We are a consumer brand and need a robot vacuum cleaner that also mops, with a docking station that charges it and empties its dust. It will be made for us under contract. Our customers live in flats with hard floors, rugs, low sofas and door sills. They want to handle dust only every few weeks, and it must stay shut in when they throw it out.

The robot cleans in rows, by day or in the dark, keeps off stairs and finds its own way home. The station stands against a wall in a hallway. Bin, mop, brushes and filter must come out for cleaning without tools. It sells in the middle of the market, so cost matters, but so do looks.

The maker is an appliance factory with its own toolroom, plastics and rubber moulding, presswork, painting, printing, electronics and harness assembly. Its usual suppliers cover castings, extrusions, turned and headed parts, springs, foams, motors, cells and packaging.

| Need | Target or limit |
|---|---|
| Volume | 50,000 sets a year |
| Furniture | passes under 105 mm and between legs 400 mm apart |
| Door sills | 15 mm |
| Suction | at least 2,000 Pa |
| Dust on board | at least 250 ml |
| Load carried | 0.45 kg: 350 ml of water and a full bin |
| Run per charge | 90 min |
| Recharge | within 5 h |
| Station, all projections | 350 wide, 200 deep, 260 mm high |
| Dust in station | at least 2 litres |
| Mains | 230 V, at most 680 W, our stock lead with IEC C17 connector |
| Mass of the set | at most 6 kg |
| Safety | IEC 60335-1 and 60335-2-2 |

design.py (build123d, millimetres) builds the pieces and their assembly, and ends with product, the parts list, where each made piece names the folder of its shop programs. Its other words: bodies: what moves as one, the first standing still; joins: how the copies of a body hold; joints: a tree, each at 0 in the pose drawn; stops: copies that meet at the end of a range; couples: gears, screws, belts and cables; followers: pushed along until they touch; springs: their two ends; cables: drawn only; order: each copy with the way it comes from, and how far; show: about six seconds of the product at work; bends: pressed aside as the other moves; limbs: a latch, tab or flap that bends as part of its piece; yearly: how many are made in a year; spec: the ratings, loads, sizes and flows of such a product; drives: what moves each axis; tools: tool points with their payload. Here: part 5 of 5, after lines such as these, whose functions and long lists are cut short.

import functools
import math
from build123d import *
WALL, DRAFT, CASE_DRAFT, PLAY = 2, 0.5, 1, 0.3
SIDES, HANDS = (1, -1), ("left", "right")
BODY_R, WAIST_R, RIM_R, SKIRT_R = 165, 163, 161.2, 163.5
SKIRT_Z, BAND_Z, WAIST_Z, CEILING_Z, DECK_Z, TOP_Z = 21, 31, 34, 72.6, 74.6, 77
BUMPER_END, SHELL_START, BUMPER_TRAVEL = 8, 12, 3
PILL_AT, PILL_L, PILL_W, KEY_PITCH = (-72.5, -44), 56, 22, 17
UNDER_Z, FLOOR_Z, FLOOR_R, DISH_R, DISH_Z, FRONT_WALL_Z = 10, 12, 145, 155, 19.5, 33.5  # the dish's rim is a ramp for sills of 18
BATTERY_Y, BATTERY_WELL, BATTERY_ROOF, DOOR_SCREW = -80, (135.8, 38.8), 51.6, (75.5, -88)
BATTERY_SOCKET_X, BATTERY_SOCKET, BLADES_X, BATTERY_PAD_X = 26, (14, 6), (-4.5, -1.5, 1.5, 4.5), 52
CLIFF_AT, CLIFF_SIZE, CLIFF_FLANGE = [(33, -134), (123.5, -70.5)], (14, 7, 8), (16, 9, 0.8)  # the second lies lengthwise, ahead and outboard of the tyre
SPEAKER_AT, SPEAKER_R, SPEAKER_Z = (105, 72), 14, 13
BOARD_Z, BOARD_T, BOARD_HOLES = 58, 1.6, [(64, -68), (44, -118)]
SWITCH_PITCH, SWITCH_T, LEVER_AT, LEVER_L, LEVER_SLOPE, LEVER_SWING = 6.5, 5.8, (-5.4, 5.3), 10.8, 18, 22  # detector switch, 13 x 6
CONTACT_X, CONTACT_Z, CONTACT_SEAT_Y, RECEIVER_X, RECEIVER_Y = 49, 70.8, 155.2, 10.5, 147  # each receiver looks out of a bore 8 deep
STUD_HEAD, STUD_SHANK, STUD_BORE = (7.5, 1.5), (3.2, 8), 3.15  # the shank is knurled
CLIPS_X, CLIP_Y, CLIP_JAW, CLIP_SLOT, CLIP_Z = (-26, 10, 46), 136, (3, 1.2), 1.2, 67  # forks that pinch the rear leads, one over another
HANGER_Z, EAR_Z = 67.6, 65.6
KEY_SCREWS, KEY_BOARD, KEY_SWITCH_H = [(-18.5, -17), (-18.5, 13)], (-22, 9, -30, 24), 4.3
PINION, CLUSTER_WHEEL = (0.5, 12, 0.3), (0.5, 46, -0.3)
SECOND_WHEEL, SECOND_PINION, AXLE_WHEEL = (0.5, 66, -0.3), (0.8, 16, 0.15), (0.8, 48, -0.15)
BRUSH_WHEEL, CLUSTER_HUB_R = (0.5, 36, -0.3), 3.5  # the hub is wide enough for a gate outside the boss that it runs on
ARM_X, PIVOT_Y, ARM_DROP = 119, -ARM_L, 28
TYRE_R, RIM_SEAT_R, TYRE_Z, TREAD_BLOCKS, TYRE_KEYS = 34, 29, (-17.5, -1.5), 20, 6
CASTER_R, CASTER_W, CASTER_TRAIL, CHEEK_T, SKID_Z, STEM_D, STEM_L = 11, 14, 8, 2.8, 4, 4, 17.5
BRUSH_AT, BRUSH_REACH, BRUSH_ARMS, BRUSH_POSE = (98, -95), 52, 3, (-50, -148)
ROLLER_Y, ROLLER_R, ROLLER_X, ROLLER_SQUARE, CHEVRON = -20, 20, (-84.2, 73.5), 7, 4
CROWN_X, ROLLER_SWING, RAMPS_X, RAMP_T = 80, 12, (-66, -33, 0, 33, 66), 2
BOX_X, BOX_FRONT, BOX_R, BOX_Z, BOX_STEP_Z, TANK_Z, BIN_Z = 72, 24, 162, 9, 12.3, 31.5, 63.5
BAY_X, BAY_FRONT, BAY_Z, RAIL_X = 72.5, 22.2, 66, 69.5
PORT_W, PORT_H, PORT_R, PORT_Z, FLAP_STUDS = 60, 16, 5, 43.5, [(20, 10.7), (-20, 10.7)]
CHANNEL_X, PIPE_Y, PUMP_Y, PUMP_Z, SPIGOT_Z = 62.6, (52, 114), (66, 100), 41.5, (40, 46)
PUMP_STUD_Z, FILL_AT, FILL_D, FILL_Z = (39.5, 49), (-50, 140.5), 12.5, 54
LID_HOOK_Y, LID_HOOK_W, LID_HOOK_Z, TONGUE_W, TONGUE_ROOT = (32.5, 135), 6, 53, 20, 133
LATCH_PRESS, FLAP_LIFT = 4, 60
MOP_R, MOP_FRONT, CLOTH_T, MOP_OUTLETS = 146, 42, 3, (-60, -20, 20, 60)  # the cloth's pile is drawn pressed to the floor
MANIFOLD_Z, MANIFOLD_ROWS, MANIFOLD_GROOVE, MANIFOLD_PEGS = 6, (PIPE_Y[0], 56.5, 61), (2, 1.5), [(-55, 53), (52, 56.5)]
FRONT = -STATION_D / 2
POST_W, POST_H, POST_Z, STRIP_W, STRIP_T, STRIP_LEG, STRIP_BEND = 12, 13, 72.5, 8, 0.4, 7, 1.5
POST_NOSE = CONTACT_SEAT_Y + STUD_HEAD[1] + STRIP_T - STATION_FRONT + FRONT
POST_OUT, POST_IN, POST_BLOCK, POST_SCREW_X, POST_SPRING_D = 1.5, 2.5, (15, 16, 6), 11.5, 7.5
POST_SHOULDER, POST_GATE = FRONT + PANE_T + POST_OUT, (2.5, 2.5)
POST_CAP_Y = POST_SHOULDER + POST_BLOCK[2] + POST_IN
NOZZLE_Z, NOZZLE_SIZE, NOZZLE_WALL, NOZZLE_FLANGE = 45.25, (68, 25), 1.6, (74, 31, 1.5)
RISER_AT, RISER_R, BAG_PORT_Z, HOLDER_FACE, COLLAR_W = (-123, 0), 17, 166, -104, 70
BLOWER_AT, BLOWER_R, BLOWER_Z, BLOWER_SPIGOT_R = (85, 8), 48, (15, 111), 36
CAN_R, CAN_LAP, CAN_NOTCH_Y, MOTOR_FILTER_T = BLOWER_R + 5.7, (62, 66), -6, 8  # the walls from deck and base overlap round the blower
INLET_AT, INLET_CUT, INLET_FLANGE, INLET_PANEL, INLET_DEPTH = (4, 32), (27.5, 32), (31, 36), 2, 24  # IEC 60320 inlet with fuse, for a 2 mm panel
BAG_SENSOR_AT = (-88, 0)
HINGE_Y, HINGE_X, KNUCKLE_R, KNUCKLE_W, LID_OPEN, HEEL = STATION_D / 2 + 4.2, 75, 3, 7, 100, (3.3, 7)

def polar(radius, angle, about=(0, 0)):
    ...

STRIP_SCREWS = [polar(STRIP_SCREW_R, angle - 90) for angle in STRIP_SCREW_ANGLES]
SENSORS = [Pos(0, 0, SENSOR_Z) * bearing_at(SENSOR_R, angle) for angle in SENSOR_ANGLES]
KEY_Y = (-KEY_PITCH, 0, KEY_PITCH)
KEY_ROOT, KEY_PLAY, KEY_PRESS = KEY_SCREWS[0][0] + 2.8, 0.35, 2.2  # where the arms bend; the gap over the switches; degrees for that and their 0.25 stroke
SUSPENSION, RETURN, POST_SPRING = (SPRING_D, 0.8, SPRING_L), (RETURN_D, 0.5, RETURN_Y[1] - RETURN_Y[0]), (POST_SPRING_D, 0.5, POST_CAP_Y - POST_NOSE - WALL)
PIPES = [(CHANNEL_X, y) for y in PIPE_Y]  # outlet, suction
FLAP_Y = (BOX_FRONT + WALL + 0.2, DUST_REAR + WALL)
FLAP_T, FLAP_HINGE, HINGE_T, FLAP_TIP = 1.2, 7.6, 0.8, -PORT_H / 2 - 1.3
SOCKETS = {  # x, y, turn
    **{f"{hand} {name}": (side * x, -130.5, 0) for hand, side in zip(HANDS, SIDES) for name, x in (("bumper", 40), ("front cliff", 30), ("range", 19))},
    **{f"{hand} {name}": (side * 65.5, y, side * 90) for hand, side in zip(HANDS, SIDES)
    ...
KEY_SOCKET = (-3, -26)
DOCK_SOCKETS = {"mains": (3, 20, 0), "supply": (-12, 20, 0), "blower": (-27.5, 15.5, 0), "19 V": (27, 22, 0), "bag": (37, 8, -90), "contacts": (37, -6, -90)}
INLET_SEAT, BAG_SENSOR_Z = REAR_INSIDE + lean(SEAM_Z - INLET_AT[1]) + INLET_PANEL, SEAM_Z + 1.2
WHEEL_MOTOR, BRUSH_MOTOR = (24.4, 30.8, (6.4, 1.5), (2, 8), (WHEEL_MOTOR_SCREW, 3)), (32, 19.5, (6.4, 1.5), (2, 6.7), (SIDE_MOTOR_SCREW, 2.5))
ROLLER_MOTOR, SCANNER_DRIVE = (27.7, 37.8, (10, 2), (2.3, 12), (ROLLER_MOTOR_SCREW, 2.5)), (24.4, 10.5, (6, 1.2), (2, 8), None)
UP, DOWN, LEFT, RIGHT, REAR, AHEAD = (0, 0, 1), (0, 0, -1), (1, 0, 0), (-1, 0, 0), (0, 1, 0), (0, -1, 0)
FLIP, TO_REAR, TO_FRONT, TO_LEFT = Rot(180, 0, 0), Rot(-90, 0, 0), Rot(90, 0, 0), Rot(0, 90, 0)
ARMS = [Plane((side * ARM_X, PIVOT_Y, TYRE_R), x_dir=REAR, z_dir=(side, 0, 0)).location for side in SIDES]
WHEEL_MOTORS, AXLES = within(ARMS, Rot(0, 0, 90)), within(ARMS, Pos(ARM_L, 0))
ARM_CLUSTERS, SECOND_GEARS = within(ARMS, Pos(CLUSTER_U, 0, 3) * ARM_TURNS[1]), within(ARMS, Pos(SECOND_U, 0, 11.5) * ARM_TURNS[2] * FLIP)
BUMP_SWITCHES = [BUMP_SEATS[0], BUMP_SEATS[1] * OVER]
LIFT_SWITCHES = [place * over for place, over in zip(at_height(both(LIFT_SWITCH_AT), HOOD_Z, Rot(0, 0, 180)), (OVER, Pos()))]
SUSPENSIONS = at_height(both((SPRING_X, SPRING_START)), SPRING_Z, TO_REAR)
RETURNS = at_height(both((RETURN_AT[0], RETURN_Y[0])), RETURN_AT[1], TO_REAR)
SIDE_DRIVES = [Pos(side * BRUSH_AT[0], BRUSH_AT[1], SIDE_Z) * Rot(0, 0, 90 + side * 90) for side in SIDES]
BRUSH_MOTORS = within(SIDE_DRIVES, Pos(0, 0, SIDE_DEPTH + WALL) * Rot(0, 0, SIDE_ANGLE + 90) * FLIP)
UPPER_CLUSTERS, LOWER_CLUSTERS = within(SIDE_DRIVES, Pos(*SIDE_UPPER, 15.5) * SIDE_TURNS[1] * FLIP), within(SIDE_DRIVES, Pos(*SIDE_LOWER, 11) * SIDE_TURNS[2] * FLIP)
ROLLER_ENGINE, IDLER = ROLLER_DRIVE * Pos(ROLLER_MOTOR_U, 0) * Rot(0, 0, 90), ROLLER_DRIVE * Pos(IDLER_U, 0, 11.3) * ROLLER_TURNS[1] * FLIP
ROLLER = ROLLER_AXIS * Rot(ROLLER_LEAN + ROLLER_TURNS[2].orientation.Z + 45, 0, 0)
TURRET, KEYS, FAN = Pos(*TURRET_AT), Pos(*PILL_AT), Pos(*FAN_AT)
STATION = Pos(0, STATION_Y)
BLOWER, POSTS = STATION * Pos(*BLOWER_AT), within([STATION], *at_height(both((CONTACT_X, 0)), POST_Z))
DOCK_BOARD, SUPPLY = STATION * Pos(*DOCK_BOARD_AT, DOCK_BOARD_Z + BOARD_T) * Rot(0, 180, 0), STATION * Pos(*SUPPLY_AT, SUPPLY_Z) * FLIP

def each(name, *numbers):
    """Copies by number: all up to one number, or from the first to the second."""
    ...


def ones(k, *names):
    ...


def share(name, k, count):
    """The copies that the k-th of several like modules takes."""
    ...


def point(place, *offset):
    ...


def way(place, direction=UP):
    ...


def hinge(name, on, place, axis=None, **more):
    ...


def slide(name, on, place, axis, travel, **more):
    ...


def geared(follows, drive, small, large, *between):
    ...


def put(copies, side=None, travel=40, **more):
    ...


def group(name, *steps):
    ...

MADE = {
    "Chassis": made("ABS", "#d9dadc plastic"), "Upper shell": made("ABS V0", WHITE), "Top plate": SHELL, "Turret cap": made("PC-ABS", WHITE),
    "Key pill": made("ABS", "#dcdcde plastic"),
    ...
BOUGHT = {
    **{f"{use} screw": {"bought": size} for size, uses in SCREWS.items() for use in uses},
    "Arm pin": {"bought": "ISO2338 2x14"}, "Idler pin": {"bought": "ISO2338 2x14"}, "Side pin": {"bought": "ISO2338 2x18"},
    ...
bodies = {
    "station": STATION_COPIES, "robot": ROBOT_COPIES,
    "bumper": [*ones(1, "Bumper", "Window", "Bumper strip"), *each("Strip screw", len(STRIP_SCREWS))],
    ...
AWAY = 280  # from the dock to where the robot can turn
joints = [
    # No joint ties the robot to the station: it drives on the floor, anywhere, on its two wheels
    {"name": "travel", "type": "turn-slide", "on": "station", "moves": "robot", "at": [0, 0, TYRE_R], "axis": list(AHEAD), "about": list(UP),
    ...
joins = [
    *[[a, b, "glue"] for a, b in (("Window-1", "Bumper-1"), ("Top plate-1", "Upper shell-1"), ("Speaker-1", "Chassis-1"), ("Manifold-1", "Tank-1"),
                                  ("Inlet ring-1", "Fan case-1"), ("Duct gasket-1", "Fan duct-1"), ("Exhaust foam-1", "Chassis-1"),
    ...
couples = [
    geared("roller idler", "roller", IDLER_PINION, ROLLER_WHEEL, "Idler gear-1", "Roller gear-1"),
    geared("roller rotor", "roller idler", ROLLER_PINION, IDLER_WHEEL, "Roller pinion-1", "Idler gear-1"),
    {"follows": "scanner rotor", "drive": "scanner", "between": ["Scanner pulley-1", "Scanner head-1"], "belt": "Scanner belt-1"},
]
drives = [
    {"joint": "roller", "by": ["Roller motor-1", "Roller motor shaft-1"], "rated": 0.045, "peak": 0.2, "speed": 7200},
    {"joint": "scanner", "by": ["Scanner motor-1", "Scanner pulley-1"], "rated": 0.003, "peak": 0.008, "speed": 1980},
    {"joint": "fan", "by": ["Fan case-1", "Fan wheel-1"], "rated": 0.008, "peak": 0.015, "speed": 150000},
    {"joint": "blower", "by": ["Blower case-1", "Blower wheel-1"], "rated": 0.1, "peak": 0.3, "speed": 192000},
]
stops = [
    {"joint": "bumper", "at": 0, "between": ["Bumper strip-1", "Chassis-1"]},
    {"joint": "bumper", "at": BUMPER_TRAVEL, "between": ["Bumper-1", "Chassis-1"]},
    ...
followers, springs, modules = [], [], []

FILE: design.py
for k, (hand, side) in enumerate(zip(HANDS, SIDES), 1):
    arm, housing, out, back = f"{hand.title()} arm-1", f"{hand.title()} housing-1", (side, 0, 0), (-side, 0, 0)
    pins, side_pins, bearings, inners = share("Arm pin", k, 2), share("Side pin", k, 2), share("Axle bearing", k, 2), share("Axle bearing inner", k, 2)
    bodies |= {
        f"{hand} arm": [arm, *ones(k, "Arm cover", "Wheel motor"), *share("Arm screw", k, 4), *share("Wheel motor screw", k, 2), *pins, *bearings],
        f"{hand} wheel": [*ones(k, "Axle", "Axle gear", "Wheel", "Tyre"), *inners], f"{hand} second gear": ones(k, "Second gear"),
        f"{hand} first gear": ones(k, "Wheel cluster gear"),
        f"{hand} wheel rotor": ones(k, "Wheel motor shaft", "Wheel pinion"), f"{hand} brush": [*ones(k, "Brush gear", "Brush hub"),
                                                                                               *share("Tuft", k, BRUSH_ARMS)],
        f"{hand} lower gear": ones(k, "Lower cluster gear"), f"{hand} upper gear": ones(k, "Upper cluster gear"),
        f"{hand} brush rotor": ones(k, "Brush motor shaft", "Brush pinion"),
        f"{hand} bump switch": ones(k, "Bump lever"), f"{hand} lift switch": ones(k, "Lift lever"),
        f"{hand} contact": ones(k, "Contact post", "Contact strip"),
    }
    joints += [
        hinge(f"{hand} arm", "robot", ARMS[k - 1], RIGHT, range=[0, ARM_DROP], lifted=True, holds_by="load"),
        *[hinge(f"{hand} {name}", f"{hand} arm", places[k - 1], LEFT) for name, places in (("wheel", AXLES), ("second gear", SECOND_GEARS),
                ("first gear", ARM_CLUSTERS), ("wheel rotor", ARMS))],
        *[hinge(f"{hand} {name}", "robot", places[k - 1], UP) for name, places in (("brush", SIDE_DRIVES), ("lower gear", LOWER_CLUSTERS),
                ("upper gear", UPPER_CLUSTERS), ("brush rotor", BRUSH_MOTORS))],
        *[hinge(f"{hand} {name} switch", "robot", places[k - 1] * Pos(*LEVER_AT, SWITCH_T / 2) * FLIP, range=[0, LEVER_SWING])
          for name, places in (("bump", BUMP_SWITCHES), ("lift", LIFT_SWITCHES))],
        slide(f"{hand} contact", "station", POSTS[k - 1] * Pos(0, POST_SHOULDER), REAR, (-POST_OUT, POST_IN)),
    ]
    joins += [
        *[[f"{a}-{k}", f"{b}-{k}", "press"] for a, b in (("Wheel pinion", "Wheel motor shaft"), ("Brush pinion", "Brush motor shaft"), ("Axle gear", "Axle"),
                                                         ("Wheel", "Axle"), ("Tyre", "Wheel"))],
        *[[copy, arm, "press"] for copy in pins + bearings], *[[copy, f"Side case-{k}", "press"] for copy in side_pins],
        *[[copy, f"Brush hub-{k}", "glue"] for copy in share("Tuft", k, BRUSH_ARMS)],
        [f"Brush hub-{k}", f"Brush gear-{k}", "snap"],
        *[[f"{a}-{k}", b, "press"] for a, b in (("Charging stud", "Upper shell-1"), ("Pump stud", "Bin-1"), ("Hose", "Bin-1"), ("Hose", "Pump-1"),
                                                ("Hinge pin", "Upper housing-1"), ("Flap", "Bin-1"))],
        *[[f"{a}-{k}", b, "glue"] for a, b in (("Dock receiver", "Upper shell-1"), ("Battery pad", "Chassis-1"),
                                               ("Blade", "Roller core-1"), ("Bristle row", "Roller core-1"), ("Contact strip", f"Contact post-{k}"))],
    ]
    couples += [
        geared(f"{hand} second gear", f"{hand} wheel", SECOND_PINION, AXLE_WHEEL, *ones(k, "Second gear", "Axle gear")),
        geared(f"{hand} first gear", f"{hand} second gear", PINION, SECOND_WHEEL, *ones(k, "Wheel cluster gear", "Second gear")),
        geared(f"{hand} wheel rotor", f"{hand} first gear", PINION, CLUSTER_WHEEL, *ones(k, "Wheel pinion", "Wheel cluster gear")),
        geared(f"{hand} lower gear", f"{hand} brush", PINION, BRUSH_WHEEL, *ones(k, "Lower cluster gear", "Brush gear")),
        geared(f"{hand} upper gear", f"{hand} lower gear", PINION, CLUSTER_WHEEL, *ones(k, "Upper cluster gear", "Lower cluster gear")),
        geared(f"{hand} brush rotor", f"{hand} upper gear", PINION, CLUSTER_WHEEL, *ones(k, "Brush pinion", "Upper cluster gear")),
    ]
    drives += [
        {"joint": f"{hand} wheel", "by": ones(k, "Wheel motor", "Wheel motor shaft"), "rated": 0.15, "peak": 0.6, "speed": 480},
        {"joint": f"{hand} brush", "by": ones(k, "Brush motor", "Brush motor shaft"), "rated": 0.03, "peak": 0.15, "speed": 960},
    ]
    stops += [
        *[{"joint": f"{hand} arm", "at": end, "between": [arm, housing]} for end in (0, ARM_DROP)],
        {"joint": f"{hand} contact", "at": -POST_OUT, "between": [f"Contact post-{k}", "Pane-1"]},
        {"joint": f"{hand} contact", "at": POST_IN, "between": ones(k, "Contact post", "Post cap")},
    ]
    followers += [
        {"joint": f"{hand} bump switch", "between": [f"Bump lever-{k}", "Bumper-1"], "toward": -1},
        {"joint": f"{hand} lift switch", "between": [f"Lift lever-{k}", arm], "toward": -1},
        {"joint": f"{hand} contact", "between": ones(k, "Contact strip", "Charging stud"), "toward": -1},
    ]
    springs += [
        {"copy": f"Suspension spring-{k}", "from": [f"{hand} arm", point(SUSPENSIONS[k - 1])], "to": ["robot", point(SUSPENSIONS[k - 1], 0, 0, SUSPENSION[2])]},
        {"copy": f"Return spring-{k}", "from": ["bumper", point(RETURNS[k - 1])], "to": ["robot", point(RETURNS[k - 1], 0, 0, RETURN[2])]},
        {"copy": f"Post spring-{k}", "from": [f"{hand} contact", point(POSTS[k - 1], 0, POST_NOSE + WALL, 0)],
         "to": ["station", point(POSTS[k - 1], 0, POST_CAP_Y, 0)]},
    ]
    modules += [
        group(f"{hand} wheel", put(f"Wheel-{k}"), put(f"Tyre-{k}", out)),
        group(f"{hand} arm", put(arm), put([bearings[0], inners[0]], back), put([bearings[1], inners[1]], out),
              put(ones(k, "Wheel motor", "Wheel motor shaft"), back), put(share("Wheel motor screw", k, 2), out), put(f"Wheel pinion-{k}", out),
              put(pins, out), put(f"Axle gear-{k}", out), put(f"Axle-{k}", out), put(f"@{hand} wheel", back), put(f"Wheel cluster gear-{k}", out),
              put(f"Second gear-{k}", out), put(f"Arm cover-{k}", out), put(share("Arm screw", k, 4), out)),
        group(f"{hand} brush motor", put(f"Side cover-{k}"), put(ones(k, "Brush motor", "Brush motor shaft"), UP), put(share("Brush motor screw", k, 2), DOWN),
              put(f"Brush pinion-{k}", DOWN)),
        group(f"{hand} side drive", put(f"Side case-{k}"), put(side_pins, UP), put(f"Brush gear-{k}", UP), put(f"Lower cluster gear-{k}", UP),
              put(f"Upper cluster gear-{k}", UP), put(f"@{hand} brush motor", UP)),
        group(f"{hand} brush", put(f"Brush hub-{k}"), put(share("Tuft", k, BRUSH_ARMS), DOWN)),
        group(f"{hand} contact", put(f"Contact post-{k}"), put(f"Contact strip-{k}", AHEAD)),
    ]

limbs = [
    {"name": "box latch", "of": "Bin lid-1", "box": [[-TONGUE_W / 2 - 0.5, TONGUE_ROOT, BIN_Z - 3], [TONGUE_W / 2 + 0.5, BODY_R + 1, CEILING_Z]],
     "at": [0, TONGUE_ROOT, BIN_Z + WALL / 2], "axis": list(RIGHT), "range": [0, LATCH_PRESS]},
    *[{"name": name, "of": f"Flap-{k}", "box": [[-PORT_W, -0.1, -PORT_H], [PORT_W, 2 * FLAP_T, FLAP_HINGE]],
       "at": [0, FLAP_Y[k - 1] + HINGE_T / 2, PORT_Z + FLAP_HINGE], "axis": list(LEFT), "range": [0, FLAP_LIFT]}
      for k, name in enumerate(("inlet flap", "emptying flap"), 1)],
    *[{"name": f"{name} key", "of": "Key pill-1", "box": [[KEY_ROOT, y - KEY_PITCH * (0.75 if y < 0 else 0.5), EAR_Z],
                                                          [PILL_W, y + KEY_PITCH * (0.75 if y > 0 else 0.5), TOP_Z + 1]],
       "at": point(KEYS, KEY_ROOT, y, HANGER_Z - 0.5), "axis": list(REAR), "range": [0, KEY_PRESS]} for name, y in zip(("home", "power", "spot"), KEY_Y)],
]

order = [
    *modules,
    group("roller", put("Roller core-1"), *[put(f"{name}-{k}", way(ROLLER, side)) for k, side in enumerate((UP, DOWN), 1) for name in ("Blade", "Bristle row")],
          put(ones(1, "End bearing", "End bearing inner"), RIGHT), put("End cap-1", RIGHT)),
    group("roller drive", put("Roller case-1"), put(ones(1, "Drive bearing", "Drive bearing inner"), LEFT), put("Idler pin-1", LEFT),
          put("Roller gear-1", LEFT), put("Idler gear-1", LEFT)),
    group("roller guard", put("Roller guard-1"), put("Guard lip-1", UP)),
    group("roller unit", put("Roller frame-1"), put("@roller drive", LEFT), put(each("Case screw", 2), RIGHT, 20),
          put(ones(1, "Roller motor", "Roller motor shaft"), RIGHT, 20), put(each("Roller motor screw", 2), LEFT),
          put("Roller pinion-1", LEFT), put("Roller cover-1", LEFT), put(each("Cover screw", 4), LEFT), put("Bellows-1", REAR)),
    group("caster", put("Caster fork-1"), put("Caster wheel-1", DOWN), put("Caster pin-1", LEFT)),
    group("fan duct", put("Fan duct-1"), put("Duct gasket-1", LEFT)),
    group("fan", put(ones(1, "Fan case", "Fan wheel")), put("Inlet ring-1", UP)),
    group("shell", put("Upper shell-1"), put(each("Charging stud", 2), REAR), put(each("Dock receiver", 2), REAR), put(each("Range sensor", 4), DOWN),
          put(each("Sensor screw", 4), DOWN), put("Key pill-1", DOWN), put("Key board-1", DOWN),
          put(each("Key screw", 2), DOWN), put("Turret cap-1", DOWN),
          put(ones(1, "Scanner base", "Scanner head", "Scanner belt", "Scanner motor", "Scanner pulley"), DOWN, 60), put(each("Scanner screw", 4), DOWN)),
    group("bumper", put("Bumper-1"), put("Window-1", AHEAD, 170)),
    group("bin lid", put("Bin lid-1"), put("Dust seal-1", DOWN)),
    group("mop", put("Mop plate-1"), put(each("Mop magnet", 3), UP), put("Mop cloth-1", DOWN)),
    group("box", put("Tank-1"), put("Bin-1", UP), put("Manifold-1", DOWN), put(each("Tank magnet", 3), DOWN), put(each("Pump stud", 2), AHEAD), put("Pump-1", UP),
          put(each("Hose", 2), UP),
          put("Flap-1", path=[[0, 6, 0], [0, 0, 40]]), put("Flap-2", REAR, 60), put(ones(1, "Filter", "Filter seal"), UP), put("Fill plug-1", UP),
          put("@bin lid", UP), put("@mop", DOWN)),
    group("robot", put("Chassis-1"), put(each("Cliff sensor", 4), DOWN), put("Speaker-1", UP, 70), put("Battery socket-1", DOWN, 60),
          put("Exhaust foam-1", path=[[-2, 0, 0], [0, 0, 60]]),
          *[put(ones(k, "Bump switch", "Bump lever"), UP, 60) for k in (1, 2)], put("@caster", DOWN), put("Caster stem-1", UP),
          put("@roller unit", UP, 80), put("Pump socket-1", UP), put(each("Pivot cap", 2), UP, 60), put(each("Cap screw", 2), UP, 60),
          put(["@left arm", "@right arm"], UP, 80), put(["Left housing-1", "Right housing-1"], UP), put(each("Housing screw", 6), UP),
          *[put(ones(k, "Lift switch", "Lift lever"), UP) for k in (1, 2)], put(each("Suspension spring", 2), UP),
          put(["@left side drive", "@right side drive"], UP, 70), put(each("Side screw", 4), UP, 60),
          put("@fan", UP, 70), put("@fan duct", UP), put(each("Fan screw", 3), UP), put("Main board-1", UP), put(each("Board screw", 4), UP),
          put(each("Return spring", 2), UP, 50),
          put("@shell", UP, 70), put(each("Shell screw", 6), DOWN, 70),
          put("Top plate-1", UP),  # after the shell's leads are plugged in through the deck's windows
          put("@bumper", AHEAD, 180), put("Bumper strip-1", DOWN),
          put(each("Strip screw", len(STRIP_SCREWS)), DOWN),
          put(each("Battery pad", 2), DOWN, 60), put("Battery-1", DOWN, 60), put("Battery door-1", DOWN), put(each("Door screw", 2), DOWN),
          put("@roller", turn={"at": [CROWN_X, ROLLER_Y, ROLLER_R], "axis": list(AHEAD), "angle": ROLLER_SWING},
              path=[[-8, 0, 0], [0, 0, -60]]),
          put("@roller guard", DOWN), put(["@left brush", "@right brush"], DOWN),
          put("@box", REAR, 150)),
    group("duct", put("Duct tray-1"), put("Duct cover-1", UP), put("Riser ring-1", UP), put("Nozzle gasket-1", AHEAD)),
    group("bag holder", put("Bag holder-1"), put("Bag seal-1", LEFT)),

    group("pane", put("Pane-1"), put(["@left contact", "@right contact"], REAR), put(each("Post spring", 2), REAR), put(each("Post cap", 2), REAR),
          put(each("Post screw", 4), REAR), put("Nozzle-1", REAR), put("Nozzle liner-1", REAR)),
    group("dock board", put("Dock board-1"), put("Beacon hood-1", DOWN), put(each("Beacon screw", 2), UP)),
    group("blower", put(ones(1, "Blower case", "Blower wheel")), put("Blower ring-1", UP)),
    group("lid", put("Lid-1"), put("Lid gasket-1", DOWN)),
    group("upper housing", put("Upper housing-1"), put("Bag sensor-1", DOWN)),
    # Every electric part of the station hangs in the housing, and is plugged in through its open bottom before the base closes it
    group("housing", put("Lower housing-1"), put("@upper housing", UP, 80), put("@bag holder", UP, 110), put(each("Holder screw", 2) + each("Chamber screw", 2), UP, 120),
          put("Power supply-1", DOWN, 120), put(each("Supply screw", 4), DOWN, 110), put(each("Station foam", 3), path=[[0, -3, 0], [0, 0, -120]]),
          put("Mains inlet-1", REAR), put("@blower", DOWN, 120), put("@dock board", DOWN, 110), put(each("Dock board screw", 4), DOWN, 110),
          put("@pane", DOWN, 120)),
    put("Base-1"), put(each("Foot", 4), DOWN), put("@duct", UP, 80), put(each("Duct screw", 2), UP, 60), put("Duct plug-1", DOWN), put("Blower cup-1", UP, 100),
    put("@housing", UP, 130), put(each("Base screw", 4), DOWN, 110), put("Motor filter-1", UP, 110), put(ones(1, "Bag", "Bag collar"), UP, 110),
    put("@lid", UP), put("Hinge pin-1", LEFT), put("Hinge pin-2", RIGHT), put("@robot", AHEAD, 60),
]


def cleaning(distance, turn, seconds):
    """Where each axis stands after so many seconds of cleaning."""
    roll, spin = math.degrees(distance / TYRE_R), turn * (ARM_X + sum(TYRE_Z) / 2) / TYRE_R
    return {"travel.slide": distance, "travel.turn": turn, "left wheel": round(roll - spin), "right wheel": round(roll + spin),
            "caster wheel": round(math.degrees(distance / CASTER_R)),
            "left brush": -480 * seconds, "right brush": 480 * seconds, "roller": 900 * seconds, "scanner": 720 * seconds, "fan": 1440 * seconds}


show = [
    {"move": cleaning(AWAY, 0, 1.5), "seconds": 1.5, "steady": True},
    {"move": {**cleaning(AWAY, 100, 2.5), "bumper": BUMPER_TRAVEL, "caster": 90}, "seconds": 1, "steady": True},
    {"move": {**cleaning(AWAY, 0, 3.5), "bumper": 0, "caster": 270}, "seconds": 1, "steady": True},
    {"move": {**cleaning(0, 0, 4.5), "caster": 180}, "seconds": 1.2, "steady": True},
    {"move": {"blower": 1440, "emptying flap": FLAP_LIFT}, "seconds": 0.6},
    {"move": {"lid": LID_OPEN, "emptying flap": 0}, "seconds": 1},
]


def cable(diameter, colour, *path):
    """The path lists points, each on the body that was last named."""
    stops = []
    for item in path:
        body = item if isinstance(item, str) else body
        stops += [] if isinstance(item, str) else [(body, Vector(*item))]
    heading = lambda k: sum(((b - a).normalized() for (_, a), (_, b) in zip(stops[max(k - 1, 0):k + 1], stops[max(k, 1):k + 2])), Vector()).normalized()
    return {"d": diameter, "finish": f"{colour} plastic", "through": [[body, [round(v, 2) for v in at], [round(v, 2) for v in heading(k)]]
                                                                      for k, (body, at) in enumerate(stops)]}


def plugged(name, *approach, pin=0):
    """The last points of a cable that comes over from one side and into a socket; pin is measured along its row."""
    board, (x, y, turn) = (Pos(0, 0, BOARD_Z), SOCKETS[name]) if name in SOCKETS else (DOCK_BOARD, DOCK_SOCKETS[name])
    at, side = Vector(point(board, *polar(pin, turn, (x, y)), BOARD_T + 0.5)), Vector(*approach).normalized()
    return [tuple(at + side * PLUG_BEND * (1 - math.cos(a)) + Vector(way(board)) * (1 + PLUG_BEND * math.sin(a))) for a in (math.pi / 2, math.pi / 4, 0)] + [tuple(at)]


def leads(diameter, body, terminals, path, name, approach, pins, colours=("red", "black", "white")):
    """Leads that run side by side from their terminals to their pins of a socket."""
    beside = lambda k, item: item if isinstance(item, str) else [value + 0.7 * diameter * (k - (len(pins) - 1) / 2) for value in item]
    return [cable(diameter, colour, body, terminal, *[beside(k, item) for item in path], *plugged(name, *approach, pin=pin))
            for k, (terminal, pin, colour) in enumerate(zip(terminals, pins, colours))]


def poles(place, half, y=0, z=0):
    return [point(place, side * half, y, z) for side in SIDES]


def across(side, *points):
    return [(side * x, y, z) for x, y, z in points]


def clipped(start, z):
    """A lead's way over the box, from start through the deck's clips."""
    return [(x, CLIP_Y, z) for x in (start, *CLIPS_X, CLIPS_X[-1] + 6) if x >= start]


def inside(*points):
    return [point(STATION, *p) for p in points]


# Supply rails
#   Mains 230 V 3 A: inlet with its fuse, dock board (second fuse), from there to the power supply and through the relay to the blower.
#   19 V 1.5 A: power supply, dock board (fuse, switch, shunt), contact strips, charging studs, charger chip on the main board, main switch, battery.
#   The strips are live only while they feel the robot's load and the blower stands still; by pulsing its charger the robot asks to be emptied, and the beacon answers.
#   14.4 V, 6.3 A fuse: battery, its blade socket, main board, and there a main switch that the power key or the dock closes and the controller holds or drops.
#   Two bridges limited to 1 A drive the wheels; transistors of 5 A switch side brushes (0.5 A) and roller (2 A), all pulsed to 12 V at most and each
#   with a shunt that shows a jam; the fan (2 A) has its own driver.
#   5 V 2 A: converter on the main board, for scanner, pump (through a transistor) and amplifier. The pump's contacts also tell that the box is in.
#   3.3 V 0.8 A: regulator on the main board, for controller, radio, encoders, keys, and cliff, range and beacon sensors.
# Each motor, encoder, sensor and switch is plugged in by a cable below. The power key, a lifted wheel or a cliff stops all drives; a missing bag locks the blower.
PLUG_BEND = 8
GH, ZH, PH, XH, VH = [(-pitch / 2, pitch / 2) for pitch in (1.25, 1.5, 2, 2.5, 7.92)]  # two pins of the JST plugs, along their row
RIM_WAY = [(70, 134, 69.5), (82, 126, 67), (100, 92, 58), (135, 60, 50), (152, 22, 50), (154, -18, 50), (147, -50, 54), (139.5, -62, 63), (135.5, -72, 63),
           (133, -80, 58), (125, -87, 60), (114, -89, 68), (105, -89, 70)]
SOCKET_TOP, MAINS, RED_BLACK = Pos(BATTERY_SOCKET_X, BATTERY_Y + 1.5, BATTERY_ROOF + 4), ("brown", "blue"), ("red", "black")
motor_poles = lambda place, sizes: poles(place, sizes[0] / 3, 0, -sizes[1] - 3)
switch_poles = lambda place: [point(place, x, -4.6, SWITCH_T / 2) for x in (-5.08, 0)]
cables = [
    *[lead for y, pins in zip((-1, 1), ([3 * pin for pin in XH], XH))  # two leads and two contacts of 3 A share each pole
      for lead in leads(1.6, "robot", poles(SOCKET_TOP, -BLADES_X[3], y - 1.5), [point(SOCKET_TOP, 3, 1 + y, 8)], "battery", (-1, 0.2), pins)],
    *leads(0.9, "robot", poles(SOCKET_TOP, BLADES_X[2]), [point(SOCKET_TOP, 0, 4, 7)], "thermistor", (-0.3, 1), GH, ("yellow", "yellow")),
    cable(1.4, "white", "robot", point(SENSORS[2], 4, -2, 0), (-5, -144, 66), *plugged("middle range", 0.4, -1)),
    cable(1.4, "white", "robot", point(SENSORS[0], -4, -2, 0), (-139, -36, 67), (-139, -60, 68), (-135, -76, 68), (-128, -88, 69), (-98, -110, 69),
          *plugged("wall", -1, -0.1)),
    *leads(1.3, "roller frame", motor_poles(ROLLER_ENGINE, ROLLER_MOTOR), ["robot", (34, -44, 56), (44, -53, 63)], "roller", (-0.6, 1), PH),
    *leads(1, "robot", [(CHANNEL_X, BAY_FRONT - 8, z) for z in PUMP_STUD_Z], [(60, 8, 46), (45, 0, 51), (37, -14, 52), (37, -42, 52), (41, -52, 60)], "pump",
           (0, 1), [2 * pin for pin in ZH]),
    *[cable(1, colour, "box", (CHANNEL_X, BOX_FRONT + STUD_SHANK[1], z), (CHANNEL_X + side * 4.6, 42, z), (CHANNEL_X + side * 5, PIPE_Y[0], 43),
            (CHANNEL_X + side * 5, PUMP_Y[0] + 4, PUMP_Z)) for side, z, colour in zip(SIDES, PUMP_STUD_Z, RED_BLACK)],
    *leads(1, "robot", [(-15, y, 58) for y in (-58, -56, -54)], [(-16, -53, 50), (-20, -52, 34), (-29, -52, 28), (-38, -52, 35),
            (-42, -53, 55), (-43.5, -54.5, 65)], "scanner", (0, 1), (-2.5, -1.25, 0.62)),
    cable(2, "white", "robot", point(KEYS, KEY_SOCKET[0], KEY_BOARD[2], EAR_Z + 1), (-75, -84, 69), (-68, -97, 70), (-58, -100, 70), (-53, -92, 70),
          *plugged("keys", 0, -1)),
    *leads(1.3, "robot", [point(FAN, 13.8, y, 21) for y in (-2, 0, 2)], [(-83, 65, 21), (-80, 50, 24), (-80, 30, 36), (-81, 14, 52), (-82, -15, 56),
            (-80, -55, 56), (-76, -77, 59), (-68, -83, 67)], "fan", (-1, 0), (-3, -1, 2)),
    *leads(1, "robot", poles(Pos(*SPEAKER_AT), 3, 0, SPEAKER_Z + 5), [(108, 71, 24), *RIM_WAY[3:]], "speaker", (1, 0.2), GH),
    *[cable(1.5, colour, "robot", (x, CONTACT_SEAT_Y - STUD_SHANK[1], CONTACT_Z), (x + 2, 141, level), *clipped(x + 11, level),
            *[(a, b, z + pin * 0.8 - 0.4) for a, b, z in RIM_WAY], *plugged("dock", 1, -0.5, pin=pin))
      for x, level, pin, colour in zip((CONTACT_X, -CONTACT_X), (68.5, 71.6), XH, RED_BLACK)],
    *[cable(1.4, "white", "robot", (x, RECEIVER_Y, CONTACT_Z), (x + 2, RECEIVER_Y - 6, 70.3), *clipped(x + 14, level), *RIM_WAY, *plugged("receivers", 1, 0, pin=pin))
      for x, level, pin in zip((RECEIVER_X, -RECEIVER_X), (68.6, 70.1), PH)],
    *leads(2.4, "station", poles(STATION * Pos(INLET_AT[0], INLET_SEAT - INLET_DEPTH - 7, INLET_AT[1] + 3), -7), inside((0, 29, 41), (-12, 18, 59)), "mains", (0, 1),
           VH[::-1], MAINS),
    *leads(2, "station", [point(SUPPLY, 33, y, 11) for y in (-3, 3)], inside((-26, 36, 81), (-6, 20, 72)), "supply", (0, 1), VH, MAINS),
    *leads(2.4, "station", poles(BLOWER * Rot(0, 0, -45), 3, -40, BLOWER_Z[0] + 25), inside((54, -14, 58), (44, CAN_NOTCH_Y, 68.7), (32, CAN_NOTCH_Y, 68.7)), "blower",
           (1, 0), VH, MAINS),
    *leads(1.5, "station", [point(SUPPLY, -33, y, 11) for y in (-2, 2)], inside((-92, 37, 79), (-58, 20, 70)), "19 V", (-0.4, 1), XH),
    cable(1.6, "white", "station", *inside((*BAG_SENSOR_AT, BAG_SENSOR_Z - CLIFF_SIZE[2]), (-86, -2, 96), (-72, -10, 73)), *plugged("bag", -1, 0.2)),
    cable(1.4, "red", "left contact", *inside((CONTACT_X, POST_NOSE, POST_Z)), "station",
          *inside(*[(CONTACT_X, POST_CAP_Y + y, POST_Z) for y in (-3, 2, 5)], (40, -47, 66), (0, -48, 63), (-52, -44, 62), (-64, -35, 65)),
          *plugged("contacts", -1, 0, pin=PH[0])),
    cable(1.4, "black", "right contact", *inside((-CONTACT_X, POST_NOSE, POST_Z)), "station",
          *inside(*[(-CONTACT_X, POST_CAP_Y + y, POST_Z) for y in (-3, 2, 5)], (-58, -45, 69), (-64, -36, 68.5)), *plugged("contacts", -1, 0, pin=PH[1])),
]
for k, (hand, side) in enumerate(zip(HANDS, SIDES)):
    encoder = lambda y, back=0: point(WHEEL_MOTORS[k], -8.2, y, -WHEEL_MOTOR[1] - 6 - back)
    cables += [
        *leads(1.1, f"{hand} arm", [encoder(y) for y in (-3, -1, 2)],
               [encoder(0, 3), "robot", *across(side, (74.5, -62, 44 - 6 * side), (74.5, -75, 55), (79, -85, 62))], f"{hand} wheel", (side, 0.3),
               (-3.12, -1.87, 1.25)),
        *leads(1, "robot", switch_poles(LIFT_SWITCHES[k]), across(side, (116, -42, 63.5), (108, -43, 65), (101, -52, 67), (99, -70, 68), (90, -79, 69)),
               f"{hand} lift", (side, 0), GH,
               ("green", "black")),
        *leads(1, "robot", motor_poles(BRUSH_MOTORS[k], BRUSH_MOTOR), across(side, (90, -100, 70), (80, -106, 69.5)), f"{hand} brush", (side, 0), ZH),
        cable(1.6, "white", "robot", *across(side, (*CLIFF_AT[1], UNDER_Z + CLIFF_SIZE[2]), (123.5, -77, 24), (122.5, -88, 32), (118, -88, 58), (105, -82, 68),
                                             (86, -88, 69)), *plugged(f"{hand} side cliff", side, 0.3)),
        cable(1.6, "white", "robot", *across(side, (*CLIFF_AT[0], UNDER_Z + CLIFF_SIZE[2]), (33, -136, 35), (31, -144, 60)),
              *plugged(f"{hand} front cliff", 0, -1)),
        *leads(1, "robot", switch_poles(BUMP_SWITCHES[k]), across(side, (61.5, -132.5, 32), (59, -133, 45), (55, -133, 62)), f"{hand} bumper", (side, -0.2), GH,
               ("green", "black")),
        cable(1.4, "white", "robot", point(SENSORS[2 + side], side * 4, -2, 0), *across(side, (67, -128.5, 67), (55, -129, 70), (40, -128, 70.5)),
              *plugged(f"{hand} range", side, 0.2)),
    ]

# The mass is an estimate: robot 3.1 kg, station 2.2 kg. The payload is 350 ml of water and a bin of dust.
tools = [{"on": "Tank-1", "at": [0, (BOX_FRONT + BOX_R) / 2, TANK_Z], "payload_kg": 0.45}]
spec = {
    "grams": 5300, "volts": 230, "watts": 680, "run_hours": 1.5,
    "flows": [{"of": "water", "bar": 0.2, "in": [*PIPES[1], BOX_Z + WALL + 2], "out": [*PIPES[0], BOX_Z + 1], "bore": 1.5},
              {"of": "water", "bar": 0.2, "in": [*PIPES[0], BOX_Z + 1], "out": [MOP_OUTLETS[0], MANIFOLD_ROWS[2], MANIFOLD_Z], "bore": 1},
              {"of": "air", "bar": 0.2, "in": point(STATION, 0, FRONT, NOZZLE_Z), "out": point(STATION, HOLDER_FACE - 1, 0, BAG_PORT_Z), "bore": 15}],
}

product = {
    "name": "Robot vacuum with self-emptying station", "yearly": 50000,
    "pieces": {**{name: {"folder": name.lower().replace(" ", "_"), **piece} for name, piece in MADE.items()}, **BOUGHT},
    "bodies": bodies, "joins": joins, "joints": joints, "stops": stops, "couples": couples, "followers": followers, "limbs": limbs, "springs": springs,
    "drives": drives, "tools": tools,
    # The bellows's cuff is locked on the frame's spigot and goes with it, while its folds flex
    "bends": [["Bellows-1", "Roller frame-1"], ["Bellows-1", "Bin-1"], ["Bellows-1", "Tank-1"]],
    "cables": cables, "order": order, "show": show, "spec": spec,
}
